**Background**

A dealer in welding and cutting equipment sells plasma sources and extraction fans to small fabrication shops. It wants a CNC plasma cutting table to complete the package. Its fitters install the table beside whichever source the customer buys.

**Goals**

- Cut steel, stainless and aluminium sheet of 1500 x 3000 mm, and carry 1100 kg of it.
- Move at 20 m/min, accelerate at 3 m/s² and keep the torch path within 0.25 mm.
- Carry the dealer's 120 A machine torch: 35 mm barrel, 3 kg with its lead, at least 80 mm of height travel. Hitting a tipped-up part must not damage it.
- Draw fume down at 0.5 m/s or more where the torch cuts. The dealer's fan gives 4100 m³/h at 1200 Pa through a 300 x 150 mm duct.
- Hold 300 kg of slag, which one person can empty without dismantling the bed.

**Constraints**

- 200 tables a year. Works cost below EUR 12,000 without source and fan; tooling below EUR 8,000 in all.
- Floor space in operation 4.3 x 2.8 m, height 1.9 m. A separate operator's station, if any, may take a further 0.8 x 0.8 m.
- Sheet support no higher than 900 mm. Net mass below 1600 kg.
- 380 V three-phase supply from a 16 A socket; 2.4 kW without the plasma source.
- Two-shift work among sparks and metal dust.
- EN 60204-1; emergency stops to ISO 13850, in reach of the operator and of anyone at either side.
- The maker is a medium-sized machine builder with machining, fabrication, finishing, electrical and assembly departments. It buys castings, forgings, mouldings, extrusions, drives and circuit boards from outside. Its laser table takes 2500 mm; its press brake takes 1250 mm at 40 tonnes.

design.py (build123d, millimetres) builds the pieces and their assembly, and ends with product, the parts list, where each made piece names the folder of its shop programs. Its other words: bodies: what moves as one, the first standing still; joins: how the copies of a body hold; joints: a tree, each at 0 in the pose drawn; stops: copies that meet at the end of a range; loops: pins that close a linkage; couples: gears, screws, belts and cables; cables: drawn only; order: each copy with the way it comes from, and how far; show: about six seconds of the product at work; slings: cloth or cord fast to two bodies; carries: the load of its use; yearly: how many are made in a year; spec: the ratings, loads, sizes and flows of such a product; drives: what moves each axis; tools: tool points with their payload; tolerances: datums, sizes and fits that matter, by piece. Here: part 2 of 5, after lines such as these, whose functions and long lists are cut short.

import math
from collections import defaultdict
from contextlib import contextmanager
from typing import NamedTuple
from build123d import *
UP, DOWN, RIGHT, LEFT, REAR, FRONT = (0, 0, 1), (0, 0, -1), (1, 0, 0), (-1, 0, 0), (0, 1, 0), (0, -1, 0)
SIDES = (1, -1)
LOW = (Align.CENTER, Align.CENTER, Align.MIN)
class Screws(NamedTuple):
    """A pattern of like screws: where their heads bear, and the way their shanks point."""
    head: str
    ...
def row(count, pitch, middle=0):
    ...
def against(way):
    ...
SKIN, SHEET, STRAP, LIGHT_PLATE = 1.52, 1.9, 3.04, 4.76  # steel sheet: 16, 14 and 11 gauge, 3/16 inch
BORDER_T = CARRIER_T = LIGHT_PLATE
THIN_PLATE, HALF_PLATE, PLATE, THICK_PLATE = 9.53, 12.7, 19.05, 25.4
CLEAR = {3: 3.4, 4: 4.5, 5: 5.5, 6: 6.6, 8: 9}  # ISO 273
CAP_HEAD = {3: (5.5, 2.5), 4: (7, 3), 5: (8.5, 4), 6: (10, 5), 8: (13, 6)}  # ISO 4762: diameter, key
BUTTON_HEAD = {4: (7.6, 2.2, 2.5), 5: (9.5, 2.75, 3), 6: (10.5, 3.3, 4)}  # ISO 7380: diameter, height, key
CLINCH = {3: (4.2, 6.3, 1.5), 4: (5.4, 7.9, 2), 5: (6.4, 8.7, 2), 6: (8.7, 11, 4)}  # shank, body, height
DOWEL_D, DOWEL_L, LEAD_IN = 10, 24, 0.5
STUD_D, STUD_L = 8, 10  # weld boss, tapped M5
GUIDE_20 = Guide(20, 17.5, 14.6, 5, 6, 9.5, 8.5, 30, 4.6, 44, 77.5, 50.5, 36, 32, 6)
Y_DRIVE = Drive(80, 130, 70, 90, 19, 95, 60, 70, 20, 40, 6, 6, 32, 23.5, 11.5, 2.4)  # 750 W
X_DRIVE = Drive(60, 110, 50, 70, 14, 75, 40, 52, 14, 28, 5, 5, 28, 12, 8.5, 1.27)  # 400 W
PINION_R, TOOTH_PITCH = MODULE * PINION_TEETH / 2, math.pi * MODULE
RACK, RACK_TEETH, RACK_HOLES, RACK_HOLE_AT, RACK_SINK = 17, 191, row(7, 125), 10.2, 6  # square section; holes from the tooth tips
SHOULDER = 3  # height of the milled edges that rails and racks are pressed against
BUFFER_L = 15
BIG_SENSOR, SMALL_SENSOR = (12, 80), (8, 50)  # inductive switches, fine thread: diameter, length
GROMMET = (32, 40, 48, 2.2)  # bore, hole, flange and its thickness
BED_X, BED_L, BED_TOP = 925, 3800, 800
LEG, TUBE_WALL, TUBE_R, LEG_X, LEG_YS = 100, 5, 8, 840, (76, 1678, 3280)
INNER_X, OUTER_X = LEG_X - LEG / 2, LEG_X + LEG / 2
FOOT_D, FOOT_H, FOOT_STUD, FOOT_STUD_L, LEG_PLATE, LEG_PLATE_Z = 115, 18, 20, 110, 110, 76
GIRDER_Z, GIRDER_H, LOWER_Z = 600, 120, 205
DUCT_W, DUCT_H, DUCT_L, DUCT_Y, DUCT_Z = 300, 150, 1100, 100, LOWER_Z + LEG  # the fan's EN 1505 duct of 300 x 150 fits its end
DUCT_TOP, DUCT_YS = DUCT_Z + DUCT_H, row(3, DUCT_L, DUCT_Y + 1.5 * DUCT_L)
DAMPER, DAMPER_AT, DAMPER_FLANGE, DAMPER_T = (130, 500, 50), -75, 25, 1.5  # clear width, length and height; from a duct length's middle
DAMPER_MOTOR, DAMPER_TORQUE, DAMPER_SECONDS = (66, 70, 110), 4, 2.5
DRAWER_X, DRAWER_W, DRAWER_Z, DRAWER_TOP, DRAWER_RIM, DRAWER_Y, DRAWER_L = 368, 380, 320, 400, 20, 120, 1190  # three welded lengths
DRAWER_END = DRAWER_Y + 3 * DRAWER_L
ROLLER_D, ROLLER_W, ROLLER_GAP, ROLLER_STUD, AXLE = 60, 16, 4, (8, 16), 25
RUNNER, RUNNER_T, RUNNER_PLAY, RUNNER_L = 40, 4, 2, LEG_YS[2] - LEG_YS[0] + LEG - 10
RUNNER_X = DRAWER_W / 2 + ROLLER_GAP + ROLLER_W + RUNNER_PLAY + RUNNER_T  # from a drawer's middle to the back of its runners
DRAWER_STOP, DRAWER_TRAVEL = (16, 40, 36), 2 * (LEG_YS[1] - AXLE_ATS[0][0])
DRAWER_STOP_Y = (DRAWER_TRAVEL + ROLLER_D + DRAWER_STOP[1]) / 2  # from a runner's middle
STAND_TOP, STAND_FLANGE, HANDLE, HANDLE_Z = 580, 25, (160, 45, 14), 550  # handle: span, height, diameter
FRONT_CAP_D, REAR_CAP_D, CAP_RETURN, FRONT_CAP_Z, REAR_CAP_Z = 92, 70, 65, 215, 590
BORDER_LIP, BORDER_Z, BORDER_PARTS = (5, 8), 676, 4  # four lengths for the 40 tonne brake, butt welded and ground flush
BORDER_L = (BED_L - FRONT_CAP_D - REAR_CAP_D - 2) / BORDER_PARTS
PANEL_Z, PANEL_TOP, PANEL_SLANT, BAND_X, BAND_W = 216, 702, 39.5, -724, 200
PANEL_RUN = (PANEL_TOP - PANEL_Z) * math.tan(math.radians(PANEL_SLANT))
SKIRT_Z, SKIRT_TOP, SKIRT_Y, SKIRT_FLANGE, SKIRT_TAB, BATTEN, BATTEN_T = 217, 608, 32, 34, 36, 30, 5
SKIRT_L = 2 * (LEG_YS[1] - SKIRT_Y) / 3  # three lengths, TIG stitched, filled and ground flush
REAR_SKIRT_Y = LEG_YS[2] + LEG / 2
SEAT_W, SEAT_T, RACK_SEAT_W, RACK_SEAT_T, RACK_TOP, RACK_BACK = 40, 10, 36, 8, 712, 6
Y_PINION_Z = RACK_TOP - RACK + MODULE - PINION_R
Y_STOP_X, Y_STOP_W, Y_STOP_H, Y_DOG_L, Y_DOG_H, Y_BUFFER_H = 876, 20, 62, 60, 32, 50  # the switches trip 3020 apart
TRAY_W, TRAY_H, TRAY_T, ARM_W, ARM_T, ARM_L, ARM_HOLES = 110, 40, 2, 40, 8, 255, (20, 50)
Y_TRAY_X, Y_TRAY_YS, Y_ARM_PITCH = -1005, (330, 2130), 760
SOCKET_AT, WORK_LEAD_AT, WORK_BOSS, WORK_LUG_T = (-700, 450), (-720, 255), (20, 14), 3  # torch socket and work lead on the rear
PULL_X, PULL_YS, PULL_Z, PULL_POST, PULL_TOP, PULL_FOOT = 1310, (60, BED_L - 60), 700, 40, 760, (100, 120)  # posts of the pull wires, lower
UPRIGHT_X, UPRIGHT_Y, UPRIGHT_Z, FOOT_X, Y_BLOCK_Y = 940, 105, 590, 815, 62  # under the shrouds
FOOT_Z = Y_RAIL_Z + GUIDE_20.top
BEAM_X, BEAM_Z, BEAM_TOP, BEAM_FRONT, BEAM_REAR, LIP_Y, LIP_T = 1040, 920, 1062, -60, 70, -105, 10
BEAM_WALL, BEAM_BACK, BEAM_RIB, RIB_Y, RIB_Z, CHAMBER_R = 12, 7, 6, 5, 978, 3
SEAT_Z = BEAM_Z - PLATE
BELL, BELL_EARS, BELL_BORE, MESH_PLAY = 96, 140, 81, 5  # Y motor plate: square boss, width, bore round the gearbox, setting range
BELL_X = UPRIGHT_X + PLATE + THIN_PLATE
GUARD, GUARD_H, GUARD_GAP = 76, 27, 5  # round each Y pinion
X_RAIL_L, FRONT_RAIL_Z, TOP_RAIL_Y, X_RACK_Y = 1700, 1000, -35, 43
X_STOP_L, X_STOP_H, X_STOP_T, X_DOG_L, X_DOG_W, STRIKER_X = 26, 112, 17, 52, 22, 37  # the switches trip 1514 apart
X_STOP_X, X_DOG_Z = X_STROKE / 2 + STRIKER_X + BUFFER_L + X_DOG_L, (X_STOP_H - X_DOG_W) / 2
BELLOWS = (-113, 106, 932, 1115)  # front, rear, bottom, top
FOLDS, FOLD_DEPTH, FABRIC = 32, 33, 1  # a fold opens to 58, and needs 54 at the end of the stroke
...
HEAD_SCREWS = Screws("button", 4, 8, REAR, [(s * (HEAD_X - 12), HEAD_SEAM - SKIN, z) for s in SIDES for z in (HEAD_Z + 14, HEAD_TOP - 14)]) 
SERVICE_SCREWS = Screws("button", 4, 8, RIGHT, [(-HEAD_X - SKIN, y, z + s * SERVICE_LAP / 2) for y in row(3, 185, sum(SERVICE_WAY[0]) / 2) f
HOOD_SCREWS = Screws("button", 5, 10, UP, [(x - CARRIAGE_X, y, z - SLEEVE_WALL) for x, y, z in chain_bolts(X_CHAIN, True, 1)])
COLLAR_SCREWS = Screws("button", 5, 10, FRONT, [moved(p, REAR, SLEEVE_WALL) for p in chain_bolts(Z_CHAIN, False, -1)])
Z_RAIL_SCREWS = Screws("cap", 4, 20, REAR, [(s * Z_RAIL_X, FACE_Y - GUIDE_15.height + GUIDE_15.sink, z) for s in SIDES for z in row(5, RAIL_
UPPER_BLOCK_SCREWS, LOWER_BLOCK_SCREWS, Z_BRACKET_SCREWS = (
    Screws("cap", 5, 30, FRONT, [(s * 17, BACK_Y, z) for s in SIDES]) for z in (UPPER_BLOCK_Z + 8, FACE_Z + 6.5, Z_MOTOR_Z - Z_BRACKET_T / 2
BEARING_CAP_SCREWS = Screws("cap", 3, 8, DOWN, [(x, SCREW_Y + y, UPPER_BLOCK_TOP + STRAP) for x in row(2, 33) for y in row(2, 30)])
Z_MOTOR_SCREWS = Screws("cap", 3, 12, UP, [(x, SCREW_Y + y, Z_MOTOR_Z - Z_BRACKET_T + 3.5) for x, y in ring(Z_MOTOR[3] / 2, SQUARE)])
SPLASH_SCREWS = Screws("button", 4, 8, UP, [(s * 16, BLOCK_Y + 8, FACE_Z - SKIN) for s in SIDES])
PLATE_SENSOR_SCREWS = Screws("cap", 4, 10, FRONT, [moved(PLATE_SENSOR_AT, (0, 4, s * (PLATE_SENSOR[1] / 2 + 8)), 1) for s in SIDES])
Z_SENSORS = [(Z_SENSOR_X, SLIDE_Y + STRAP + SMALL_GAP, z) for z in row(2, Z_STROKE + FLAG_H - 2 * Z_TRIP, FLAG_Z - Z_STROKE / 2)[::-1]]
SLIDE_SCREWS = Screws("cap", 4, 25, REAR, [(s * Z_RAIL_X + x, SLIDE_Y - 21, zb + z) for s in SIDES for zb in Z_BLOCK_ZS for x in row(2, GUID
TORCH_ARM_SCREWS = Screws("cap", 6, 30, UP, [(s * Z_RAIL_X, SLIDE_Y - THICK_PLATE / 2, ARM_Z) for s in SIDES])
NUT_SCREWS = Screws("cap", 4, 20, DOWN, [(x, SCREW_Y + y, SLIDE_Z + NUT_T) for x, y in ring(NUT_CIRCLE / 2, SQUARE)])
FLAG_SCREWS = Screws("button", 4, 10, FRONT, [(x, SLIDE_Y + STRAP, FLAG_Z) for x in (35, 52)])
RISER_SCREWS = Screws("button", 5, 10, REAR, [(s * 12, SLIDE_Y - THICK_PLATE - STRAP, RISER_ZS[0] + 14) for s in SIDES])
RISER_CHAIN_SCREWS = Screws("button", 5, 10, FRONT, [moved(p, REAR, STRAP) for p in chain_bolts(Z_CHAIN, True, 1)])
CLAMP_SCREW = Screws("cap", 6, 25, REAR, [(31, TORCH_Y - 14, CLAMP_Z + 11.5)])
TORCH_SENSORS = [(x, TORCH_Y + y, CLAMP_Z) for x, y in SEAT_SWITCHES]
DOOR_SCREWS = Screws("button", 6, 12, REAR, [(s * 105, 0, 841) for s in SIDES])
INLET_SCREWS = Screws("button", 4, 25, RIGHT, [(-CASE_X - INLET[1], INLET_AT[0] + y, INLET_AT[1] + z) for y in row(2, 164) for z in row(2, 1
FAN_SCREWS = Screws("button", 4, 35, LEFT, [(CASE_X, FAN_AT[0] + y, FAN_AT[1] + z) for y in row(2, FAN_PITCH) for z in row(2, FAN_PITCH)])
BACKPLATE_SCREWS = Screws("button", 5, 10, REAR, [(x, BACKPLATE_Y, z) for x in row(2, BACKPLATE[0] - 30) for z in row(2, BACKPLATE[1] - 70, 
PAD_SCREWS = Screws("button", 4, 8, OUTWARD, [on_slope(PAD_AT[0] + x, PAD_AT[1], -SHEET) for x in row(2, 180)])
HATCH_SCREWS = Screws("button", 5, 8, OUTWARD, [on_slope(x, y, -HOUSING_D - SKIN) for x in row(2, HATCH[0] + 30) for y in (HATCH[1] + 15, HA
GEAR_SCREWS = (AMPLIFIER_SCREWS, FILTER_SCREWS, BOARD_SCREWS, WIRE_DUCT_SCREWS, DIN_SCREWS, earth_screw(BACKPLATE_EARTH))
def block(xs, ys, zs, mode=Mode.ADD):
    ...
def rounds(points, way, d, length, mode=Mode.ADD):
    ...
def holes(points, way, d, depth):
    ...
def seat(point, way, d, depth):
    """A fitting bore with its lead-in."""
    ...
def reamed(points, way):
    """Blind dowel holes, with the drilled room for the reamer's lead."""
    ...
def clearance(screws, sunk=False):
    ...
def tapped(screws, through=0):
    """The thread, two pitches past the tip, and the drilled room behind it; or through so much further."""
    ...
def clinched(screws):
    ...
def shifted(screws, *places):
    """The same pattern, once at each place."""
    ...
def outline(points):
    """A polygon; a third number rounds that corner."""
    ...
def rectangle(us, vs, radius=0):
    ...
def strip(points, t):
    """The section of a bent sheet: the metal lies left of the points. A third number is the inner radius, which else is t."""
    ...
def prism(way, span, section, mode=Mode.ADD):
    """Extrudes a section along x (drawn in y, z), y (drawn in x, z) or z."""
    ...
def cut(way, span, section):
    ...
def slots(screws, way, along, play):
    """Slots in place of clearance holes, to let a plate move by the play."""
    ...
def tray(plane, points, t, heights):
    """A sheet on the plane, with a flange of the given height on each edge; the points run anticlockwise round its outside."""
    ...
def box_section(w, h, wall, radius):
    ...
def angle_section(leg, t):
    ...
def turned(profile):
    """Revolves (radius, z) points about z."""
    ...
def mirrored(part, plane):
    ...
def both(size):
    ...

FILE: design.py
def make_pan_runner():
    with BuildPart() as runner:
        prism(REAR, both(RUNNER_L), angle_section(RUNNER, RUNNER_T))
        clearance(shifted(DRAWER_STOP_SCREWS, *[Pos(0, s * DRAWER_STOP_Y) for s in SIDES]))
    return runner.part


def make_pan_stop():
    with BuildPart() as stop:
        block((RUNNER_T, RUNNER_T + DRAWER_STOP[0]), both(DRAWER_STOP[1]), (RUNNER_T, RUNNER_T + DRAWER_STOP[2]))
        tapped(DRAWER_STOP_SCREWS, through=DRAWER_STOP[0])
    return stop.part


def make_slag_pan():
    wall, rim, top = DRAWER_W / 2, DRAWER_W / 2 + DRAWER_RIM, DRAWER_TOP - SHEET
    with BuildPart() as pan:
        prism(REAR, both(DRAWER_L), strip([(-rim, top), (-wall, top), (-wall, DRAWER_Z), (wall, DRAWER_Z), (wall, top), (rim, top)], SHEET))
    return pan.part


def make_pan_front():
    with BuildPart() as front:
        block(both(DRAWER_W), (DRAWER_Y - SHEET, DRAWER_Y), (DRAWER_Z, DRAWER_TOP))
    return front.part


def make_pan_stand():
    """The drawer's rear wall: it reaches down to the floor rollers and up to the handle."""
    half, low = DRAWER_W / 2, (ROLLER_D - AXLE) / 2
    with BuildPart() as stand:
        prism(UP, (low, STAND_TOP), strip([(-half, DRAWER_END + STAND_FLANGE), (-half, DRAWER_END), (half, DRAWER_END), (half, DRAWER_END + STAND_FLANGE)], SHEET))
        clearance(HANDLE_SCREWS)
    return stand.part


def make_pan_axle():
    with BuildPart() as axle:
        block(both(DRAWER_W), both(AXLE), both(AXLE))
        for s in SIDES:
            tapped(Screws("stud", *ROLLER_STUD, (-s, 0, 0), [(s * DRAWER_W / 2, 0, 0)]))
    return axle.part


# ---------------------------------------------------------------- bed: skin
def front_cap(side):  # in halves for the 1250 brake, butt welded and ground flush
    with BuildPart() as cap:
        tray(Plane((0, 0, 0), UP, REAR), [(FRONT_CAP_Z, 0), (BED_TOP, 0), (BED_TOP, BED_X), (FRONT_CAP_Z, BED_X)], SHEET, [0, FRONT_CAP_D, CAP_RETURN, LEG_YS[0] - LEG / 2])
        clearance(PANEL_SCREWS._replace(points=[(side * x, y, z) for x, y, z in PANEL_SCREWS.points if side * x > 0]))
        clinched(shifted(CORNER_SCREWS, Pos(0, LEG_YS[1])))
    return cap.part


def make_right_front_cap():
    return front_cap(1)


def make_left_front_cap():
    return mirrored(front_cap(-1), Plane.YZ)


def make_right_rear_cap():
    with BuildPart() as cap:
        tray(Plane.XZ, [(0, REAR_CAP_Z), (BED_X, REAR_CAP_Z), (BED_X, BED_TOP), (0, BED_TOP)], SHEET, [0, CAP_RETURN - 13, REAR_CAP_D, 0])
    return cap.part


def make_left_rear_cap():
    return mirrored(make_right_rear_cap(), Plane.YZ)


def make_side_border():
    with BuildPart() as border:
        prism(REAR, both(BORDER_L), strip([(BED_X, BED_TOP), (INNER_X - BORDER_T, BED_TOP), (INNER_X - BORDER_T, BORDER_Z)], BORDER_T))
        clearance(BORDER_SCREWS)
    return border.part


def make_border_lip():  # too short to fold from the plate, so a bar is welded under its edge
    w, h = BORDER_LIP
    with BuildPart() as lip:
        block((BED_X - w, BED_X), both(BORDER_PARTS * BORDER_L), (BED_TOP - BORDER_T - h, BED_TOP - BORDER_T))
    return lip.part


def front_panel(corners, flanges):
    """A shallow tray that stands off the front cap by the length of its studs."""
    with BuildPart() as panel:
        tray(Plane((0, -STUD_L - SKIN, 0), UP, REAR), [(z, x) for x, z in corners], SKIN, [f * (STUD_L + SKIN) for f in flanges])
    return panel.part


def make_left_panel():
    return front_panel([(-BED_X, PANEL_Z), (-BED_X, PANEL_TOP), (BAND_X + PANEL_RUN, PANEL_TOP), (BAND_X, PANEL_Z)], (1, 1, 1, 0))


def make_right_panel():
    return front_panel([(BAND_X + BAND_W, PANEL_Z), (BAND_X + BAND_W + PANEL_RUN, PANEL_TOP), (BED_X, PANEL_TOP), (BED_X, PANEL_Z)], (1, 1, 1, 0))


def make_middle_skirt():
    x = BED_X + SKIN
    with BuildPart() as skirt:
        prism(REAR, both(SKIRT_L), strip([(x - SKIRT_FLANGE, SKIRT_Z), (x, SKIRT_Z), (x, SKIRT_TOP), (x - SKIRT_FLANGE, SKIRT_TOP)], SKIN))
        clearance(SKIRT_SCREWS)
    return skirt.part


def make_leading_skirt():
    """The right side's front length and the left side's rear one: a flat tab laps over the corner."""
    with BuildPart() as skirt:
        add(make_middle_skirt())
        for z in (SKIRT_Z, SKIRT_TOP):
            block((OUTER_X, BED_X + 5), (-SKIRT_L / 2, SKIRT_TAB - SKIRT_L / 2), (z - 2.7 * SKIN, z + 2.7 * SKIN), Mode.SUBTRACT)
        clearance(shifted(CORNER_SCREWS, Pos(0, SKIRT_L)))
    return skirt.part


def make_trailing_skirt():
    return mirrored(make_leading_skirt(), Plane.XZ)


def make_rear_skirt():
    y, through = REAR_SKIRT_Y + SKIN, (REAR_SKIRT_Y - 1, REAR_SKIRT_Y + 3)
    wide, narrow = DRAWER_X + RUNNER_X, DUCT_W / 2 + 2
    half = [(wide, DUCT_Z - 2, 3), (wide, DRAWER_TOP + 5, 3), (narrow, DRAWER_TOP + 5, 3), (narrow, DUCT_TOP + 2, 3)]
    with BuildPart() as skirt:
        prism(UP, (SKIRT_Z + 3, GIRDER_Z - 1), strip([(BED_X, y - SKIRT_TAB), (BED_X, y), (-BED_X, y), (-BED_X, y - SKIRT_TAB)], SKIN))
        cut(REAR, through, outline(half + [(-x, *rest) for x, *rest in half[::-1]]))  # for the duct and both drawers
        holes([(SOCKET_AT[0], y, SOCKET_AT[1])], FRONT, 40.5, 3)
        holes([(WORK_LEAD_AT[0], y, WORK_LEAD_AT[1])], FRONT, WORK_BOSS[0] + 10, 3)
        clearance(REAR_SKIRT_SCREWS)
        for s in SIDES:
            holes([(s * BED_X, LEG_YS[1] + CORNER_SCREWS.points[0][1], CORNER_SCREWS.points[0][2])], (-s, 0, 0), CLINCH[5][0], 3)
    return skirt.part


def make_y_end_stop():  # carries the buffer; its tail trips the limit switch
    with BuildPart() as stop:
        prism(RIGHT, both(Y_STOP_W), outline([(-Y_STOP_W, 0), (Y_DOG_L, 0), (Y_DOG_L, Y_DOG_H), (0, Y_DOG_H, 7), (0, Y_STOP_H), (-Y_STOP_W, Y_STOP_H)]))
        clearance(Y_STOP_SCREWS, sunk=True)
        holes([(0, 0, Y_BUFFER_H)], FRONT, 6, Y_STOP_W)
    return stop.part


def chain_tray(span, middle, floor, screws):
    w, t = TRAY_W / 2, TRAY_T
    with BuildPart() as channel:
        prism(RIGHT, span, Pos(middle, floor) * outline([(-w, 0), (w, 0), (w, TRAY_H), (w - t, TRAY_H), (w - t, t), (t - w, t), (t - w, TRAY_H), (-w, TRAY_H)]))
        clearance(screws)
    return channel.part


def make_y_chain_tray():
    return chain_tray(Y_TRAY_YS, -Y_TRAY_X, LOWER_Z, shifted(Y_TRAY_SCREWS, Rot(0, 0, -90)))


def make_x_chain_tray():
    return chain_tray(X_TRAY_XS, X_TRAY_Y, BEAM_Z, X_TRAY_SCREWS)


def make_tray_arm():
    with BuildPart() as arm:
        block(both(ARM_W), (0, ARM_L), (-ARM_T, 0))
        holes([(0, y, 0) for y in ARM_HOLES], DOWN, CLEAR[6], ARM_T)
    return arm.part


def make_post_plate():
    with BuildPart() as plate:
        prism(UP, (0, HALF_PLATE), rectangle(both(PULL_FOOT[0]), both(PULL_FOOT[1]), 6))
        holes([(x, y, 0) for x in row(2, 66) for y in row(2, 90)], UP, 12, HALF_PLATE)  # for M10 floor anchors
    return plate.part


def make_wire_post():
    with BuildPart() as post:
        prism(UP, (HALF_PLATE, PULL_TOP), box_section(PULL_POST, PULL_POST, TUBE_WALL, TUBE_R))
        tapped(PULL_SCREWS)
    return post.part


# ---------------------------------------------------------------- gantry
def make_gantry_foot():
    with BuildPart() as foot:
        block((FOOT_X, UPRIGHT_X), (-UPRIGHT_Y, UPRIGHT_Y), (FOOT_Z, FOOT_Z + PLATE))
        clearance(Y_BLOCK_SCREWS, sunk=True)
        clearance(Y_JACK_SCREW)
        tapped(FOOT_SCREWS)
        reamed(FOOT_DOWELS, LEFT)
    return foot.part


def make_upright():
    span = (UPRIGHT_X, UPRIGHT_X + PLATE)
    with BuildPart() as upright:
        block(span, (-UPRIGHT_Y, UPRIGHT_Y), (UPRIGHT_Z, SEAT_Z))
        cut(RIGHT, span, Pos(0, Y_PINION_Z) * rectangle(both(BELL + 0.3), both(BELL + MESH_PLAY), 8))
        tapped(Y_LOCK_SCREWS, through=PLATE)
        clearance(FOOT_SCREWS)
        holes(FOOT_DOWELS, RIGHT, DOWEL_D, PLATE)
        holes(Y_SENSORS, RIGHT, BIG_SENSOR[0], BIG_SENSOR[1])  # M12 x 1
        tapped(GANTRY_BOX_SCREWS, through=PLATE)
        tapped(TOW_SCREWS, through=PLATE)
        tapped(SEAT_SCREWS)
        tapped(STAY_SCREWS)
        reamed(SEAT_DOWELS, DOWN)
    return upright.part


def make_beam_seat():
    with BuildPart() as plate:
        block((UPRIGHT_X - 4, SHROUD_INSIDE), (-UPRIGHT_Y, UPRIGHT_Y), (SEAT_Z, BEAM_Z))
        clearance(SEAT_SCREWS, sunk=True)
        clearance(BEAM_SCREWS)
        tapped(SHROUD_SCREWS)
        holes(SEAT_DOWELS, UP, DOWEL_D, PLATE)
        holes(BEAM_DOWELS, DOWN, DOWEL_D, PLATE)
    return plate.part


def make_y_motor_plate():
    """A bell that is screwed to the upright's outer face: with gearbox, guard and pinion it draws out through the shroud."""
    with BuildPart() as plate:
        prism(RIGHT, (UPRIGHT_X - HALF_PLATE, UPRIGHT_X + PLATE), Pos(0, Y_PINION_Z) * rectangle(both(BELL), both(BELL), 10))
        prism(RIGHT, (UPRIGHT_X + PLATE, BELL_X), Pos(0, Y_PINION_Z) * rectangle(both(BELL_EARS), both(BELL), 8))
        holes([(UPRIGHT_X, 0, Y_PINION_Z)], RIGHT, BELL_BORE, BELL_X - UPRIGHT_X)
        seat((UPRIGHT_X, 0, Y_PINION_Z), LEFT, Y_DRIVE.pilot, HALF_PLATE)  # pilot of an 80 mm planetary gearbox
        clearance(Y_GEARBOX_SCREWS._replace(length=SKIN + HALF_PLATE))
        slots(Y_LOCK_SCREWS, LEFT, UP, MESH_PLAY)
        tapped(Y_JACK_SCREW)
    return plate.part


def make_pinion_guard():  # keeps fingers out of the mesh
    half, face, top = GUARD / 2, UPRIGHT_X - HALF_PLATE, RACK_TOP - RACK - GUARD_GAP
    with BuildPart() as guard:
        tray(Plane((face, 0, Y_PINION_Z), FRONT, LEFT), [(-half, -half), (half, -half), (half, half), (-half, half)], SKIN, [GUARD_H, GUARD_H, 0, GUARD_H])
        for s in SIDES:
            block((face - GUARD_H, face), (s * (half - 3 * SKIN), s * half), (top, top + GUARD), Mode.SUBTRACT)
        holes([(face, 0, Y_PINION_Z)], LEFT, 2 * PINION_R + 10, SKIN)
        clearance(Y_GEARBOX_SCREWS)
    return guard.part


def beam_section(stock=0.0):
    """Corners and the four chambers of the extrusion; stock stands on the faces and shoulders that are milled."""
    rail, rack, land, top = TOP_RAIL_Y - GUIDE_20.width / 2 + stock, X_RACK_Y + RACK - stock, BEAM_TOP + stock, BEAM_TOP + SHOULDER
    rim = [(LIP_Y, BEAM_Z), (BEAM_REAR, BEAM_Z), (BEAM_REAR, top), (rack, top), (rack, land), (rail, land), (rail, top), (BEAM_FRONT - stock, top),
           (BEAM_FRONT - stock, BEAM_Z + 2 * LIP_T), (BEAM_FRONT - 2, BEAM_Z + 2 * LIP_T), (BEAM_FRONT - 2, BEAM_Z + LIP_T), (LIP_Y, BEAM_Z + LIP_T)]
    ys = ((BEAM_FRONT + BEAM_WALL, RIB_Y - BEAM_RIB / 2), (RIB_Y + BEAM_RIB / 2, BEAM_REAR - BEAM_BACK))
    zs = ((BEAM_Z + BEAM_WALL, RIB_Z - BEAM_RIB / 2), (RIB_Z + BEAM_RIB / 2, BEAM_TOP - BEAM_WALL))
    return rim, [(y, z) for y in ys for z in zs]


def make_beam():
    rim, chambers = beam_section()
    with BuildPart() as beam:
        prism(RIGHT, (-BEAM_X, BEAM_X), outline(rim))
        for ys, zs in chambers:
            cut(RIGHT, (-BEAM_X, BEAM_X), rectangle(ys, zs, CHAMBER_R))
        for screws in (FRONT_RAIL_SCREWS, TOP_RAIL_SCREWS, X_RACK_SCREWS, ARM_SCREWS):
            tapped(screws, through=4)
        for s in SIDES:
            tapped(shifted(X_STOP_SCREWS, Pos(s * X_STOP_X, BEAM_FRONT, FRONT_RAIL_Z) * Rot(0, 90 - 90 * s, 0)), through=4)
            tapped(shifted(BEAM_SCREWS, Rot(0, 0, 90 - 90 * s)), through=4)
            tapped(END_PLATE_SCREWS._replace(way=(-s, 0, 0), points=[(s * x, y, z) for x, y, z in END_PLATE_SCREWS.points]))
            holes([(s * x, y, z) for x, y, z in BEAM_DOWELS], UP, DOWEL_D, BEAM_WALL + 2)
    return beam.part


def make_beam_end_plate():
    with BuildPart() as plate:
        prism(RIGHT, (BEAM_X, BEAM_X + SHEET), rectangle(BELLOWS[:2], (BEAM_Z + 0.5, BELLOWS[3]), 4))
        holes([(BEAM_X, *BEAM_WAY)], RIGHT, GROMMET[1], SHEET)
        clearance(END_PLATE_SCREWS)
    return plate.part


def make_x_end_stop():  # its upper tail carries the buffer, and its lower one trips the limit switch
    h, inner = X_STOP_H / 2, X_STOP_H / 2 - X_DOG_W
    with BuildPart() as stop:
        prism(REAR, (-X_STOP_T, 0), outline([(X_STOP_L, -h), (X_STOP_L, h), (-X_DOG_L, h), (-X_DOG_L, inner), (0, inner, 7), (0, -inner, 7), (-X_DOG_L, -inner), (-X_DOG_L, -h)]))
        clearance(X_STOP_SCREWS, sunk=True)
        tapped(Screws("stud", 4, 10, RIGHT, [(-X_DOG_L, -X_STOP_T / 2, s * X_DOG_Z) for s in SIDES]))
    return stop.part


def make_tow_bracket():  # pulls the Y chain
    x, z = UPRIGHT_X + PLATE, TOW_CHAIN_SCREWS.points[0][2] - STRAP
    with BuildPart() as bracket:
        prism(REAR, (-36, 36), strip([(x, UPRIGHT_Z + 26), (x, z), (-Y_TRAY_X + 36, z)], STRAP))
        clearance(TOW_SCREWS)
        clearance(TOW_CHAIN_SCREWS)
    return bracket.part


def make_rear_shroud_band():
    """The right shroud's rear half and the left shroud's front half."""
    with BuildPart() as band:
        prism(RIGHT, (SHROUD_XS[0], SHROUD_INSIDE), strip(SHROUD[::-1], SKIN))
        block((SHROUD_XS[0], SHROUD_NOTCH[0]), (0, 200), (SHROUD_NOTCH[1], 1200), Mode.SUBTRACT)
    return band.part


def make_front_shroud_band():
    return mirrored(make_rear_shroud_band(), Plane.XZ)


def make_shroud_wall():
    span, half = (SHROUD_INSIDE, SHROUD_XS[1]), [(*SHROUD[1][:2], SHROUD[1][2] + SKIN), *SHROUD[2:]]
    with BuildPart() as wall:
        prism(RIGHT, span, outline(half[::-1] + [(-y, *rest) for y, *rest in half]))
        cut(RIGHT, span, rectangle((-72, 72), (615, 875), 10))  # for the motor, its lock screws and its cables
        cut(RIGHT, span, rectangle((-72, 72), (BEAM_WAY[1] - 30, BEAM_WAY[1] + 30), 10))
        with BuildSketch(Plane.YZ.offset(span[0])):
            with Locations(*[(s * (COVER_Y - SHEET / 2), z - HOOK_PLAY) for s in SIDES for z in HOOK_ZS]):
                Rectangle(SHEET + 2 * HOOK_PLAY, HOOK_NECK + HOOK_DROP + 3, align=(Align.CENTER, Align.MIN))
            with Locations(*[(s * STAY_Y, UPRIGHT_Z) for s in SIDES]):
                Rectangle(STAY_W + 0.4, 2 * STRAP, align=(Align.CENTER, Align.MAX))
        extrude(amount=SHEET, mode=Mode.SUBTRACT)
        clearance(SHROUD_SCREWS)
    return wall.part


def make_shroud_stay():  # ties the wall's foot to the upright and carries the motor cover
    with BuildPart() as stay:
        prism(UP, (UPRIGHT_Z - STRAP, UPRIGHT_Z), rectangle((UPRIGHT_X, SHROUD_XS[1] + 31), both(STAY_W), 4))
        for screws in (STAY_SCREWS, COVER_SCREWS):
            clearance(shifted(screws, Pos(0, -STAY_Y)))
    return stay.part


def make_rear_cover_cheek():
    """The right motor cover's rear side and the left one's front side, with half of the leaning tab on top."""
    wall, throat = SHROUD_XS[1], SHROUD_INSIDE - HOOK_PLAY
    hook = [(wall, HOOK_NECK), (throat - HOOK_NOSE, HOOK_NECK), (throat - HOOK_NOSE, -HOOK_DROP), (throat - 2, -HOOK_DROP), (throat, 4 - HOOK_DROP), (throat, 0), (wall, 0)]
    hooks = [(x, z + dz) for z in HOOK_ZS for x, dz in hook]  # they hang in the shroud's slots
    with BuildPart() as cheek:
        tray(Plane.XZ.offset(-COVER_Y), COVER + COVER_TAB + hooks, SHEET, [0] * len(COVER) + [COVER_Y] + [0] * (len(hooks) + 2))
        with BuildSketch(Plane.XZ.offset(-COVER_Y)):
            with Locations(*[(VENT_AT[0], z) for z in row(3, VENT_PITCH, VENT_AT[1])]):
                SlotOverall(VENT_L, VENT_W, rotation=VENT_SLANT)
        extrude(amount=SHEET, mode=Mode.SUBTRACT)
    return cheek.part


def make_front_cover_cheek():
    return mirrored(make_rear_cover_cheek(), Plane.XZ)


def make_cover_band():
    x = COVER[0][0] + 6
    with BuildPart() as band:
        prism(REAR, both(2 * (COVER_Y - SHEET)), strip([(x, COVER[0][1]), *COVER[1:-1], (*COVER[-1], COVER_R), (x, COVER[-1][1])], SKIN))
        holes([(COVER[2][0], 0, GANTRY_STOP_Z)], LEFT, PANEL_HOLE, 3)  # 22 mm stop button
        clinched(COVER_SCREWS)
    return band.part

# ---------------------------------------------------------------- carriage
def make_carriage_deck():
    span = (DECK_Z, DECK_TOP)
    with BuildPart() as deck:
        block((-PLATE_X, PLATE_X), (BACK_Y, HEAD_REAR - SKIN), span)
        cut(UP, span, rectangle(both(X_DRIVE.flange + 8), (X_PINION_Y - 35, X_PINION_Y + 35), 7))
        cut(UP, span, rectangle((-28, 60), (115, 225), 12))  # lightening and cable way
        slots(X_LOCK_SCREWS, DOWN, REAR, 4)
        clearance(DECK_BLOCK_SCREWS, sunk=True)
        clearance(LUG_SCREWS)
        tapped(CARRIAGE_BOX_SCREWS, through=PLATE)
        tapped(earth_screw(CARRIAGE_EARTH), through=PLATE)
        for screws in (FACE_SCREWS, TAIL_SCREWS, *FRAME_SCREWS):
            tapped(screws)
        reamed(FACE_DOWELS, REAR)
    return deck.part


def make_carriage_face():
    with BuildPart() as face:
        block((-PLATE_X, PLATE_X), (FACE_Y, BACK_Y), (FACE_Z, HEAD_TOP - SKIN))
        cut(REAR, (FACE_Y, BACK_Y), rectangle((-60, 60), (1270, 1318), 12))  # cable way
        for screws in (FACE_BLOCK_SCREWS, FACE_SCREWS):
            clearance(screws, sunk=True)
        for screws in (UPPER_BLOCK_SCREWS, LOWER_BLOCK_SCREWS, Z_BRACKET_SCREWS):
            clearance(screws)
        for screws in (Z_RAIL_SCREWS, STRIKER_SCREWS, PLATE_SENSOR_SCREWS):
            tapped(screws, through=PLATE)
        for screws in (ROOF_SCREWS, *FRAME_SCREWS):
            tapped(screws)
        holes(FACE_DOWELS, FRONT, DOWEL_D, PLATE)
        holes(X_SENSORS, FRONT, *SMALL_SENSOR)  # M8 x 1
        holes(Z_SENSORS, REAR, *SMALL_SENSOR)
    return face.part


def make_x_motor_plate():
    """As wide as the carriage, so that it keeps fingers out of the mesh under it."""
    half, front, rear = X_MOTOR_PLATE
    with BuildPart() as plate:
        prism(UP, (DECK_Z - THIN_PLATE, DECK_Z), rectangle((-half, half), (front, rear), 6))
        seat((0, X_PINION_Y, DECK_Z), DOWN, X_DRIVE.pilot, THIN_PLATE)  # pilot of a 60 mm planetary gearbox
        clearance(X_GEARBOX_SCREWS, sunk=True)
        tapped(X_LOCK_SCREWS, through=THIN_PLATE)
        tapped(X_JACK_SCREW)
    return plate.part


def make_jack_lug():
    with BuildPart() as lug:
        block(both(LUG[0]), LUG[1:3], (DECK_Z - LUG[3], DECK_Z))
        tapped(LUG_SCREWS, through=LUG[3])
        clearance(X_JACK_SCREW)
    return lug.part


def make_x_striker():  # meets the buffers before the runner blocks reach the end stops
    with BuildPart() as striker:
        prism(REAR, (BACK_Y, BEAM_FRONT - 2), Pos(0, FRONT_RAIL_Z + X_DOG_Z) * rectangle(both(2 * STRIKER_X), both(X_DOG_W), 1))
        clearance(STRIKER_SCREWS, sunk=True)
    return striker.part


def bellows_section(inset, band):
    """The arch over the beam, so far inside the bellows' crests."""
    front, rear, low, top = BELLOWS[0] + inset, BELLOWS[1] - inset, BELLOWS[2], BELLOWS[3] - inset
    return [(front, low), (front + band, low), (front + band, top - band), (rear - band, top - band), (rear - band, low), (rear, low), (rear, top), (front, top)]


def make_bellows_frame():
    with BuildPart() as frame:
        prism(RIGHT, (PLATE_X, PLATE_X + STRAP), outline(bellows_section(0, FOLD_DEPTH + FABRIC)))
        clearance(FRAME_SCREWS[0])
    return frame.part


def carriage_side():
    front, rear, _, top = BELLOWS
    corners = [(HEAD_SEAM, HEAD_Z), (front - 2, HEAD_Z), (front - 2, top + 2), (rear + 2, top + 2), (rear + 2, HEAD_TAIL_Z), (HEAD_REAR, HEAD_TAIL_Z),
               (HEAD_REAR, HEAD_TOP - HEAD_SLOPE), (HEAD_REAR - HEAD_SLOPE, HEAD_TOP), (HEAD_SEAM, HEAD_TOP)]
    with BuildPart() as side:
        tray(Plane.YZ.offset(-HEAD_X), corners, SKIN, [0] * 8 + [HEAD_FLANGE])
        clinched(HEAD_SCREWS)
    return side.part


def make_left_carriage_side():
    with BuildPart() as side:
        add(carriage_side())
        cut(RIGHT, (-HEAD_X, SKIN - HEAD_X), rectangle(*SERVICE_WAY, 10))
        clinched(SERVICE_SCREWS)
    return side.part


def make_service_lid():
    with BuildPart() as lid:
        prism(RIGHT, (-HEAD_X - SKIN, -HEAD_X), rectangle(*[(low - SERVICE_LAP, high + SERVICE_LAP) for low, high in SERVICE_WAY], 6))
        clearance(SERVICE_SCREWS)
    return lid.part


def make_right_carriage_side():
    span = (HEAD_X - SKIN, HEAD_X)
    with BuildPart() as side:
        add(mirrored(carriage_side(), Plane.YZ))
        cut(RIGHT, span, Pos(X_TRAY_Y, HOOD_Z) * rectangle(both(HOOD[0] - 20), both(HOOD[1] - 14), 6))
        cut(RIGHT, span, rectangle(SIDE_WINDOW[:2], SIDE_WINDOW[2:], 2))
    return side.part


def make_carriage_roof():
    with BuildPart() as roof:
        prism(RIGHT, both(2 * (HEAD_X - SKIN)), strip([(HEAD_REAR, HEAD_TAIL_Z), (HEAD_REAR, HEAD_TOP - HEAD_SLOPE), (HEAD_REAR - HEAD_SLOPE, HEAD_TOP), (HEAD_SEAM + 2.2 * SKIN, HEAD_TOP)], SKIN))
        cut(UP, (HEAD_TOP - SKIN, HEAD_TOP), Pos(0, COLLAR_Y) * rectangle(both(COLLAR[0] - 14), both(COLLAR[1] - 14), 6))
        clearance(ROOF_SCREWS)
        clearance(TAIL_SCREWS)
    return roof.part


def make_chain_hood():
    with BuildPart() as hood:
        prism(RIGHT, (HEAD_X, HEAD_X + HOOD[2]), Pos(X_TRAY_Y, HOOD_Z) * box_section(*HOOD[:2], SLEEVE_WALL, SLEEVE_R))
        clearance(HOOD_SCREWS)
    return hood.part


def make_chain_collar():
    with BuildPart() as collar:
        prism(UP, (HEAD_TOP, HEAD_TOP + COLLAR[2]), Pos(0, COLLAR_Y) * box_section(*COLLAR[:2], SLEEVE_WALL, SLEEVE_R))
        clearance(COLLAR_SCREWS)
    return collar.part


def make_head_cover():
    half = [(HEAD_X - HEAD_CHAMFER, HEAD_FRONT), (HEAD_X, HEAD_FRONT + HEAD_CHAMFER), (HEAD_X, HEAD_SEAM), (HEAD_X - HEAD_FLANGE, HEAD_SEAM)]
    front = (HEAD_FRONT, HEAD_FRONT + SKIN)
    with BuildPart() as cover:
        prism(UP, (HEAD_Z, HEAD_TOP), strip([(-x, y) for x, y in half[::-1]] + half, SKIN))
        cut(REAR, front, outline([(-NOTCH[0], HEAD_Z), (NOTCH[0], HEAD_Z), (NOTCH[1], HEAD_Z + NOTCH[2]), (-NOTCH[1], HEAD_Z + NOTCH[2])]))
        with BuildSketch(Plane.XZ.offset(-front[1])):
            with Locations((0, sum(WINDOW_ZS) / 2)):
                SlotOverall(WINDOW_ZS[1] - WINDOW_ZS[0], WINDOW_W, rotation=90)
        extrude(amount=SKIN, mode=Mode.SUBTRACT)
        clearance(HEAD_SCREWS)
    return cover.part


def make_head_window():
    with BuildPart() as pane:
        prism(REAR, (HEAD_FRONT + SKIN, HEAD_FRONT + SKIN + PANE_T), rectangle(both(WINDOW_W + 26), (WINDOW_ZS[0] - 13, WINDOW_ZS[1] + 13), 8))
    return pane.part


# ---------------------------------------------------------------- lifter
def screw_block(span):
    prism(UP, span, outline([(-BLOCK_X, FACE_Y), (-BLOCK_X, BLOCK_Y, 3), (BLOCK_X, BLOCK_Y, 3), (BLOCK_X, FACE_Y)]))


def make_upper_bearing_block():
    with BuildPart() as housing:
        screw_block((UPPER_BLOCK_Z, UPPER_BLOCK_TOP))
        seat((0, SCREW_Y, UPPER_BLOCK_TOP), DOWN, BEARING_6200[2], 2 * BEARING_6200[3])  # two 6200 bearings, H7
        holes([(0, SCREW_Y, UPPER_BLOCK_Z)], UP, 18, BEARING_LIP)
        tapped(BEARING_CAP_SCREWS)
        tapped(UPPER_BLOCK_SCREWS)
    return housing.part


def make_lower_bearing_block():
    with BuildPart() as housing:
        screw_block((FACE_Z, LOWER_BLOCK_TOP))
        seat((0, SCREW_Y, LOWER_BLOCK_TOP), DOWN, BEARING_608[2], BEARING_608[3] + 2.5)  # 608 bearing, free to float
        holes([(0, SCREW_Y, FACE_Z)], UP, 18, BEARING_LIP)
        tapped(LOWER_BLOCK_SCREWS)
        tapped(SPLASH_SCREWS, through=LOWER_BLOCK_TOP - FACE_Z)
    return housing.part


def make_splash_guard():
    """Floor and front wall of the lifter: the torch arm and the slide cover its slot."""
    with BuildPart() as guard:
        prism(RIGHT, both(2 * PLATE_X), strip([(SPLASH_Y, SPLASH_TOP), (SPLASH_Y, FACE_Z - SKIN), (BACK_Y, FACE_Z - SKIN)], SKIN))
        cut(REAR, (SPLASH_Y, SPLASH_Y + SKIN), rectangle(both(2 * SPLASH_SLOT[0]), (SPLASH_SLOT[1], HEAD_TOP), 3))
        clearance(SPLASH_SCREWS)
    return guard.part


def make_bearing_cap():
    with BuildPart() as cap:
        prism(UP, (UPPER_BLOCK_TOP, UPPER_BLOCK_TOP + STRAP), rectangle((-BLOCK_X, BLOCK_X), (BLOCK_Y, FACE_Y - 0.5), 3))
        holes([(0, SCREW_Y, UPPER_BLOCK_TOP)], UP, 24, STRAP)
        clearance(BEARING_CAP_SCREWS)
    return cap.part


def make_bearing_spacer():
    bore, outside, edge = SPACER_BORE / 2, SPACER_D / 2, SPACER_CHAMFER
    with BuildPart() as spacer:
        turned([(bore, 0), (outside - edge, 0), (outside, edge), (outside, SPACER_L - edge), (outside - edge, SPACER_L), (bore, SPACER_L)])
    return spacer.part


def make_z_motor_bracket():
    with BuildPart() as bracket:
        screw_block((Z_MOTOR_Z - Z_BRACKET_T, Z_MOTOR_Z))
        seat((0, SCREW_Y, Z_MOTOR_Z), DOWN, Z_MOTOR[2], 3)  # boss of a 36 mm gear motor
        holes([(0, SCREW_Y, Z_MOTOR_Z)], DOWN, DRIVE_END + 3, Z_BRACKET_T)
        clearance(Z_MOTOR_SCREWS, sunk=True)
        tapped(Z_BRACKET_SCREWS)
    return bracket.part


def make_z_slide():
    with BuildPart() as slide:
        block((-SLIDE_X, SLIDE_X), (SLIDE_Y - THICK_PLATE, SLIDE_Y), (SLIDE_Z, SLIDE_TOP))
        block((-GROOVE_X, GROOVE_X), (SLIDE_Y - GROOVE_D, SLIDE_Y), (SLIDE_Z, SLIDE_TOP), Mode.SUBTRACT)
        cut(REAR, (SLIDE_Y - THICK_PLATE, SLIDE_Y), rectangle(both(18), (SLIDE_Z - 14, SLIDE_Z + 14), 8))  # for the grease gun
        clearance(SLIDE_SCREWS, sunk=True)
        tapped(RISER_SCREWS, through=4)
        tapped(TORCH_ARM_SCREWS)
        tapped(FLAG_SCREWS)
    return slide.part


def make_z_flag():
    with BuildPart() as flag:
        prism(REAR, (SLIDE_Y, SLIDE_Y + STRAP), rectangle((27, PLATE_X - 1), (FLAG_Z - FLAG_H / 2, FLAG_Z + FLAG_H / 2), 2))
        clearance(FLAG_SCREWS)
    return flag.part


def make_torch_arm():
    """Carries the ball nut behind the slide and the breakaway seat in front of it."""
    r, front = MOUNT_D / 2, SLIDE_Y - THICK_PLATE
    half = [(r, TORCH_Y - r, r - 1), (r, TORCH_Y + r, 20), (26, TORCH_Y + r + 30, 20), (26, front - 4, 10), (SLIDE_X - 6, front - 4, 4), (SLIDE_X - 6, SLIDE_Y, 4),
            (GROOVE_X, SLIDE_Y, 8), (GROOVE_X, FACE_Y - 2, 4)]
    with BuildPart() as arm:
        prism(UP, (ARM_Z, SLIDE_Z), outline(half + [(-x, y, radius) for x, y, radius in half[::-1]]))
        seat((0, SCREW_Y, SLIDE_Z), DOWN, NUT_D, PLATE)  # body of a 1204 ball nut
        holes([(0, TORCH_Y, ARM_Z)], UP, MOUNT_HOLE, PLATE)
        holes([(x, TORCH_Y + y, SLIDE_Z) for x, y in BALLS], DOWN, BALL_D + 0.1, BALL_SUNK)
        holes([(x, TORCH_Y + y, SLIDE_Z) for x, y in MAGNETS], DOWN, MAGNET[0] + 0.1, MAGNET[1])
        tapped(NUT_SCREWS, through=PLATE)
        clearance(TORCH_ARM_SCREWS)
    return arm.part


def make_torch_clamp(slit=SLIT):
    with BuildPart() as clamp:
        rounds([(0, TORCH_Y, CLAMP_Z)], UP, MOUNT_D, PLATE)
        seat((0, TORCH_Y, CLAMP_Z), UP, TORCH_D, PLATE)  # 35 mm machine torch barrel
        if slit:
            block((0, MOUNT_D), (TORCH_Y - slit / 2, TORCH_Y + slit / 2), (CLAMP_Z, CLAMP_Z + PLATE), Mode.SUBTRACT)
        holes([(x, TORCH_Y + y, CLAMP_Z) for x, y in BALLS], UP, CONE_PILOT, CONE_DEEP)
        with Locations(*[(x, TORCH_Y + y, CLAMP_Z) for x, y in BALLS]):
            Cone(CONE_D / 2, CONE_PILOT / 2, (CONE_D - CONE_PILOT) / 2, align=LOW, mode=Mode.SUBTRACT)
        holes([(x, TORCH_Y + y, CLAMP_Z) for x, y in MAGNETS], UP, MAGNET[0] + 0.1, MAGNET[1] - MAGNET_PROUD + 0.5)  # with room to set them in their glue
        holes(TORCH_SENSORS, UP, SMALL_SENSOR[0], PLATE)  # M8 x 1
        clearance(CLAMP_SCREW._replace(length=14), sunk=True)
        tapped(CLAMP_SCREW)
    return clamp.part


def make_chain_riser():
    near, far = SLIDE_Y - THICK_PLATE, TORCH_Y + Z_CHAIN.height / 2
    low, knee, high = RISER_ZS
    with BuildPart() as riser:
        prism(RIGHT, both(RISER_W), strip([(near, low), (near, knee), (far + STRAP, knee), (far + STRAP, high)], STRAP))
        clearance(RISER_SCREWS)
        clearance(RISER_CHAIN_SCREWS)
    return riser.part


# ---------------------------------------------------------------- console
def make_plinth_rim():  # in halves, butt welded and ground flush
    x, y, r = CASE_X + PLINTH_OUT, CASE_D / 2 + PLINTH_OUT, CASE_R - SHEET
    with BuildPart() as rim:
        prism(UP, (0, CASE_Z - STRAP), strip([(-x, 0), (-x, -y, r), (x, -y, r), (x, 0)], SHEET))
    return rim.part


def make_plinth_deck():
    with BuildPart() as deck:
        with BuildSketch():
            RectangleRounded(2 * (CASE_X + PLINTH_OUT), CASE_D + 2 * PLINTH_OUT, CASE_R)
            with Locations(*[(x, y - CASE_D / 2) for x, y in ANCHORS]):
                Circle(6, mode=Mode.SUBTRACT)
        extrude(amount=STRAP)
    return deck.part


def cut_groove():
    """The stepped gap that runs down each side between the two shells."""
    half = [(GROOVE_HALF, 0), *zip((GROOVE_HALF, GROOVE_WIDE, GROOVE_WIDE, GROOVE_HALF), GROOVE_ZS), (GROOVE_HALF, CASE_TOP)]
    cut(RIGHT, (-CASE_X, CASE_X), outline([(GROOVE_Y + y, z) for y, z in half] + [(GROOVE_Y - y, z) for y, z in half[::-1]]))


def make_front_shell():
    r = CASE_R - SHEET
    with BuildPart() as shell:
        prism(UP, (CASE_Z, CASE_TOP - SHEET), strip([(-CASE_X, GROOVE_Y), (-CASE_X, 0, r), (CASE_X, 0, r), (CASE_X, GROOVE_Y)], SHEET))
        cut_groove()
        cut(REAR, (0, SHEET), rectangle(both(2 * (DOOR_X + DOOR_GAP)), (DOOR_ZS[0] - DOOR_GAP, DOOR_ZS[1] + DOOR_GAP), 2))
        holes([(-CASE_X, *p) for p in (CONSOLE_STOP, RESET_BUTTON, MAIN_SWITCH)], RIGHT, PANEL_HOLE, SHEET)
    return shell.part


def make_rear_shell():
    r = CASE_REAR_R - SHEET
    with BuildPart() as shell:
        prism(UP, (CASE_Z, CASE_TOP - SHEET), strip([(CASE_X, GROOVE_Y), (CASE_X, CASE_D, r), (-CASE_X, CASE_D, r), (-CASE_X, GROOVE_Y)], SHEET))
        cut_groove()
        holes([(CASE_X, *FAN_AT)], LEFT, FAN_HOLE, SHEET)
        clearance(FAN_SCREWS)
        with BuildSketch(Plane.YZ.offset(-CASE_X)):  # air inlet behind the filter
            with Locations(INLET_AT):
                with GridLocations(1, INLET_SLOTS[1], 1, INLET_SLOTS[0]):
                    SlotOverall(*INLET_SLOTS[2:])
        extrude(amount=SHEET, mode=Mode.SUBTRACT)
        clinched(INLET_SCREWS)
        for x, thread in GLANDS.values():
            holes([(x, CASE_D, GLAND_Z)], FRONT, thread + 0.4, SHEET)
    return shell.part


def make_groove_channel():
    inside = CASE_X - SHEET
    with BuildPart() as channel:
        prism(UP, (CASE_Z, CASE_TOP - SHEET), strip([(inside, 60), (CASE_X - GROOVE_DEEP, 60), (CASE_X - GROOVE_DEEP, -60), (inside, -60)], SKIN))
    return channel.part


def make_cabinet_top():
    notch = CASE_X - GROOVE_DEEP + SKIN
    half = [(CASE_X, 0, CASE_R), (CASE_X, GROOVE_Y - GROOVE_HALF), (notch, GROOVE_Y - GROOVE_HALF), (notch, GROOVE_Y + GROOVE_HALF), (CASE_X, GROOVE_Y + GROOVE_HALF), (CASE_X, CASE_D, CASE_REAR_R)]
    with BuildPart() as top:
        prism(UP, (0, SHEET), outline(half + [(-x, *rest) for x, *rest in half[::-1]]))
        cut(UP, (0, SHEET), rectangle((-225, 225), (40, 340), 20))
    return top.part


def make_front_neck():
    x, r = CASE_X - NECK_IN, NECK_R - SHEET
    with BuildPart() as neck:
        prism(UP, (CASE_TOP, DESK_Z), strip([(-x, NECK_YS[0]), (-x, NECK_IN, r), (x, NECK_IN, r), (x, NECK_YS[0])], SHEET))
        holes([(x, NECK_IN, BUTTON_Z) for x in row(4, BUTTON_PITCH)], REAR, PANEL_HOLE, SHEET)  # 22 mm push buttons
    return neck.part


def make_rear_neck():
    x, front = CASE_X - NECK_IN - SHEET, NECK_YS[0] - 15
    with BuildPart() as neck:
        prism(UP, (CASE_TOP, DESK_Z), strip([(x, front), (x, NECK_YS[1]), (-x, NECK_YS[1]), (-x, front)], SHEET))
        holes([(x, NECK_YS[0] + 12, BUTTON_Z + 12)], LEFT, 16, SHEET)
    return neck.part


def cut_mitre(keep):
    """Cuts along the seam from the knee down to the rear corner; keeps the desk (-1) or the screen housing (1)."""
    heel = (HOUSING_D * math.cos(math.radians(SLOPE)) - DESK_TOP + DESK_Z) / math.sin(math.radians(SLOPE))
    knee, corner_at = Vector(KNEE_Y, DESK_TOP), Vector(on_slope(0, heel, -HOUSING_D)[1:])
    a, b = knee + (knee - corner_at), corner_at + (corner_at - knee)
    for s in SIDES:
        cut(RIGHT, (s * (CASE_X - 2 * SHEET - 0.01), s * (CASE_X + 1))[::s], outline([(q.X, q.Y) for q in (a, b, b - Vector(keep * 300), a - Vector(keep * 300))]))


def desk_bow(half, ahead, radius):
    return [(-half, DESK_Y - ahead), (0, DESK_Y - ahead - DESK_BOW, radius), (half, DESK_Y - ahead)]


def make_desk_tray():
    rear, top, half = NECK_YS[1], DESK_TOP - SHEET, CASE_X - 2 * SHEET
    with BuildPart() as desk:
        prism(REAR, (DESK_Y - 2, rear), strip([(-CASE_X, top), (-CASE_X, DESK_Z), (CASE_X, DESK_Z), (CASE_X, top)], SHEET))
        prism(UP, (DESK_Z, DESK_Z + SHEET), outline(desk_bow(half, 0, DESK_R + SHEET)))
        cut_mitre(-1)
        cut(UP, (DESK_Z, DESK_Z + SHEET), rectangle((-225, 225), (80, 340), 20))
    return desk.part


def make_desk_front():
    with BuildPart() as front:
        prism(UP, (DESK_Z + SHEET, DESK_TOP - SHEET), strip(desk_bow(CASE_X - 2 * SHEET, 0, DESK_R), SHEET))
    return front.part


def make_screen_housing():
    low = (HOUSING_D * math.cos(math.radians(SLOPE)) - DESK_TOP + DESK_Z) / math.sin(math.radians(SLOPE)) + 4
    back = SLOPE_PLANE.offset(-HOUSING_D)
    with BuildPart() as housing:
        tray(back, [(-CASE_X, low), (CASE_X, low), (CASE_X, HOUSING_L), (-CASE_X, HOUSING_L)], SHEET, [0] + [HOUSING_D - SHEET] * 3)
        cut_mitre(1)
        extrude(back * rectangle(both(HATCH[0]), (HATCH[1], HATCH[2] + 8), 10), SHEET, dir=OUTWARD, mode=Mode.SUBTRACT)
        clinched(HATCH_SCREWS)
    return housing.part


def make_hatch():
    with BuildPart() as hatch:
        extrude(SLOPE_PLANE.offset(-HOUSING_D) * rectangle(both(HATCH[0] + 56), (HATCH[1] - 12, HATCH[2] + 20), 8), SKIN, dir=against(OUTWARD))
        clearance(HATCH_SCREWS)
    return hatch.part


def make_desk_panel():
    front = DESK_Y - DESK_BOW
    with BuildPart() as panel:
        prism(RIGHT, (-CASE_X, CASE_X), strip([on_slope(0, SLOPE_L)[1:], (KNEE_Y, DESK_TOP), (front, DESK_TOP)], SHEET))
        cut(UP, (DESK_TOP - SHEET, DESK_TOP), outline([*desk_bow(CASE_X, DESK_OVER, DESK_R), (CASE_X, front - 20), (-CASE_X, front - 20)]))
        with BuildSketch(SLOPE_PLANE):
            with Locations((0, SLOPE_L)):  # rounds the top corners
                Rectangle(2 * CASE_X, 40)
                RectangleRounded(2 * CASE_X, 80, 15, align=(Align.CENTER, Align.MAX), mode=Mode.SUBTRACT)
            with Locations((0, SCREEN_AT)):
                RectangleRounded(*SCREEN, 8)
            with Locations(PAD_AT):
                Circle(12)
        extrude(amount=-SHEET, mode=Mode.SUBTRACT)
        clearance(PAD_SCREWS)
    return panel.part


def door_way(margin):
    half, low, high = DOOR_WAY
    return rectangle(both(2 * (half + margin)), (low - margin, high + margin), 0.4)


def frame_plate(layer, margin):
    span = (layer * SHEET, (layer + 1) * SHEET)
    prism(REAR, span, rectangle(both(2 * (CASE_X - CASE_R)), (DOOR_ZS[0] - 18, DOOR_ZS[1] + 18), 3))
    cut(REAR, span, door_way(margin))


def make_door_frame():
    """The door closes on it; its opening is the seal's groove."""
    with BuildPart() as frame:
        frame_plate(1, SEAL_W + 1)
        clearance(DOOR_SCREWS)
    return frame.part


def make_seal_frame():
    with BuildPart() as frame:
        frame_plate(2, 0)
        clinched(DOOR_SCREWS)
    return frame.part


def make_door_rib():
    """Its hook stands on the sill. With the screws out the door leans 12 out at the top, where it is gripped and lifted off."""
    _, sill, lintel = DOOR_WAY
    back, throat, top, nose = SHEET + RIB_H, 3 * SHEET + HOOK_PLAY, lintel - DOOR_HOOK - 4, sill - DOOR_HOOK
    with BuildPart() as rib:
        prism(RIGHT, both(STRAP), outline([(SHEET, sill), (throat, sill), (throat, nose + 2), (throat + 2, nose), (back, nose, 4), (back, top - RIB_H, 4), (2 * SHEET, top), (SHEET, top)]))
    return rib.part


def make_door():
    with BuildPart() as door:
        prism(REAR, (0, SHEET), rectangle((-DOOR_X, DOOR_X), DOOR_ZS, 2))
        clearance(DOOR_SCREWS)
    return door.part


def make_backplate():
    with BuildPart() as plate:
        prism(UP, (-BACKPLATE_T, 0), rectangle(both(BACKPLATE[0]), both(BACKPLATE[1]), 5))
        clearance(shifted(BACKPLATE_SCREWS, GEAR_PLANE.location.inverse()))
        for screws in GEAR_SCREWS:
            clinched(screws)
    return plate.part


def make_interface_board():
    with BuildPart() as board:
        with BuildSketch():
            Rectangle(*BOARD)
            with GridLocations(*BOARD_HOLES, 2, 2):
                Circle(1.6, mode=Mode.SUBTRACT)
        extrude(amount=BOARD_T)
    return board.part


# ---------------------------------------------------------------- bought: fasteners
def hexagon(span, flats, mode=Mode.ADD):
    with BuildSketch() as shape:
        RegularPolygon(flats / 2, 6, major_radius=False)
    prism(UP, span, shape.sketch, mode)


def make_screw(head, d, length):
    shank = [(0, -length), (0.4 * d, -length), (d / 2, 0.1 * d - length), (d / 2, 0)]
    across, high, key = (CAP_HEAD[d][0], d, CAP_HEAD[d][1]) if head == "cap" else BUTTON_HEAD[d]
    r = across / 2
    crown = [(r, 0.9 * high), (0.9 * r, high)] if head == "cap" else [(r, 0.15 * high), (0.8 * r, 0.6 * high), (0.45 * r, high)]
    with BuildPart() as screw:
        turned([*shank, (r, 0), *crown, (0, high)])
        hexagon((0.45 * high, high), key, Mode.SUBTRACT)
    return screw.part


def make_set_screw():
    with BuildPart() as screw:
        turned([(0, -5), (1.9, -5), (2.5, -4.4), (2.5, 0), (0, 0)])
        hexagon((-2, 0), 2.5, Mode.SUBTRACT)
    return screw.part


def make_thin_nut(d, flats, high):
    with BuildPart() as nut:
        hexagon((0, high), flats)
        holes([(0, 0, 0)], UP, d, high)
    return nut.part


def make_nylon_nut():  # ISO 10511 M4
    with BuildPart() as nut:
        add(make_thin_nut(4, 7, 3.2))
        turned([(2, 3.2), (3.3, 3.2), (2.8, 5), (2, 5)])
    return nut.part


def make_grommet():
    bore, hole, flange, lip = GROMMET
    with BuildPart() as grommet:
        turned([(bore / 2, -lip), (flange / 2, -lip, 1), (flange / 2, 0), (hole / 2, 0), (hole / 2, SHEET), (flange / 2, SHEET), (flange / 2, SHEET + lip, 1), (bore / 2, SHEET + lip)])
    return grommet.part


def make_clinch_nut(d):
    shank, body, high = CLINCH[d]
    with BuildPart() as nut:
        turned([(d / 2, -0.9), (shank / 2, -0.9), (shank / 2, 0), (body / 2, 0), (body / 2, high), (d / 2, high)])
    return nut.part


def make_sleeve(bore, outside, length):
    with BuildPart() as sleeve:
        turned([(bore / 2, 0), (outside / 2, 0), (outside / 2, length), (bore / 2, length)])
    return sleeve.part


def make_weld_stud():
    r = STUD_D / 2
    with BuildPart() as stud:
        turned([(2.5, 0), (r, 0), (r, STUD_L - 1), (STUD_D, STUD_L - 1), (STUD_D, STUD_L), (0, STUD_L), (0, STUD_L - 1), (2.5, STUD_L - 1)])
    return stud.part


def make_dowel():
    r = DOWEL_D / 2
    with BuildPart() as dowel:
        turned([(0, 0), (r - 1, 0), (r, 1), (r, DOWEL_L - 1), (r - 1, DOWEL_L), (0, DOWEL_L)])
    return dowel.part


def make_magnet():
    with BuildPart() as magnet:
        Cylinder(MAGNET[0] / 2, MAGNET[1], align=LOW)
    return magnet.part


def make_ball():
    with BuildPart() as ball:
        Sphere(BALL_D / 2)
    return ball.part


def make_buffer(d, thread, stud):
    with BuildPart() as buffer:
        turned([(0, -stud), (thread / 2, -stud), (thread / 2, 0), (d / 2, 0), (d / 2, 2), (0.42 * d, BUFFER_L), (0, BUFFER_L)])
    return buffer.part


def make_foot_base():
    r = FOOT_D / 2
    with BuildPart() as base:
        turned([(0, 0), (r, 0), (r, FOOT_H - 4, 5), (r - 14, FOOT_H), (FOOT_STUD / 2, FOOT_H), (FOOT_STUD / 2, 8), (0, 8)])
    return base.part


def make_foot_stud():
    with BuildPart() as stud:
        turned([(0, 8), (FOOT_STUD / 2, 8), (FOOT_STUD / 2, FOOT_H + FOOT_STUD_L - 2), (FOOT_STUD / 2 - 2, FOOT_H + FOOT_STUD_L), (0, FOOT_H + FOOT_STUD_L)])
    return stud.part


def make_roller_stud():
    (d, length), seat_l = ROLLER_STUD, ROLLER_GAP + ROLLER_W - 3
    with BuildPart() as stud:
        turned([(0, -length), (d / 2, -length), (d / 2, 0), (9, 0), (9, ROLLER_GAP - 0.1), (6, ROLLER_GAP - 0.1), (6, seat_l + 0.1), (10, seat_l + 0.1), (10, seat_l + 3), (0, seat_l + 3)])
        hexagon((seat_l - 2, seat_l + 3), 6, Mode.SUBTRACT)
    return stud.part


def make_roller():
    r, near, far = ROLLER_D / 2, ROLLER_GAP, ROLLER_GAP + ROLLER_W
    with BuildPart() as roller:
        turned([(6.04, near), (r, near, 1.5), (r, far, 1.5), (10.5, far), (10.5, far - 3), (6.04, far - 3)])
    return roller.part

def make_handle():
    span, high, d = HANDLE
    with BuildPart() as handle:
        with BuildLine(Plane.XZ) as bow:
            FilletPolyline((-span / 2, 0), (-span / 2, high), (span / 2, high), (span / 2, 0), radius=20)
        with BuildSketch():
            with Locations((-span / 2, 0)):
                Circle(d / 2)
        sweep(path=bow.wire())
        holes([(x, 0, 0) for x in row(2, span)], UP, 6, 14)
    return handle.part


def make_damper_frame():
    (w, length, high), t = DAMPER, DAMPER_T
    with BuildPart() as frame:
        block(both(w + 2 * DAMPER_FLANGE), both(length + 2 * DAMPER_FLANGE), (0, t))
        block(both(w + 2 * t), both(length + 2 * t), (0, high))
        block(both(DAMPER_MOTOR[0]), (length / 2, length / 2 + DAMPER_MOTOR[1]), (t, DAMPER_MOTOR[2]))
        block(both(w), both(length), (0, high), Mode.SUBTRACT)
        holes([(0, -length, high / 2)], REAR, 10.1, 1.5 * length + 45)
        clearance(DAMPER_SCREWS)
    return frame.part


def make_damper_blade():
    w, length, high = DAMPER
    with BuildPart() as blade:
        block(both(w - 0.2), both(length - 0.2), (high / 2 - 0.5, high / 2 + 0.5))
        rounds([(0, -length / 2 - 6, high / 2)], REAR, 10, length + 46)
    return blade.part
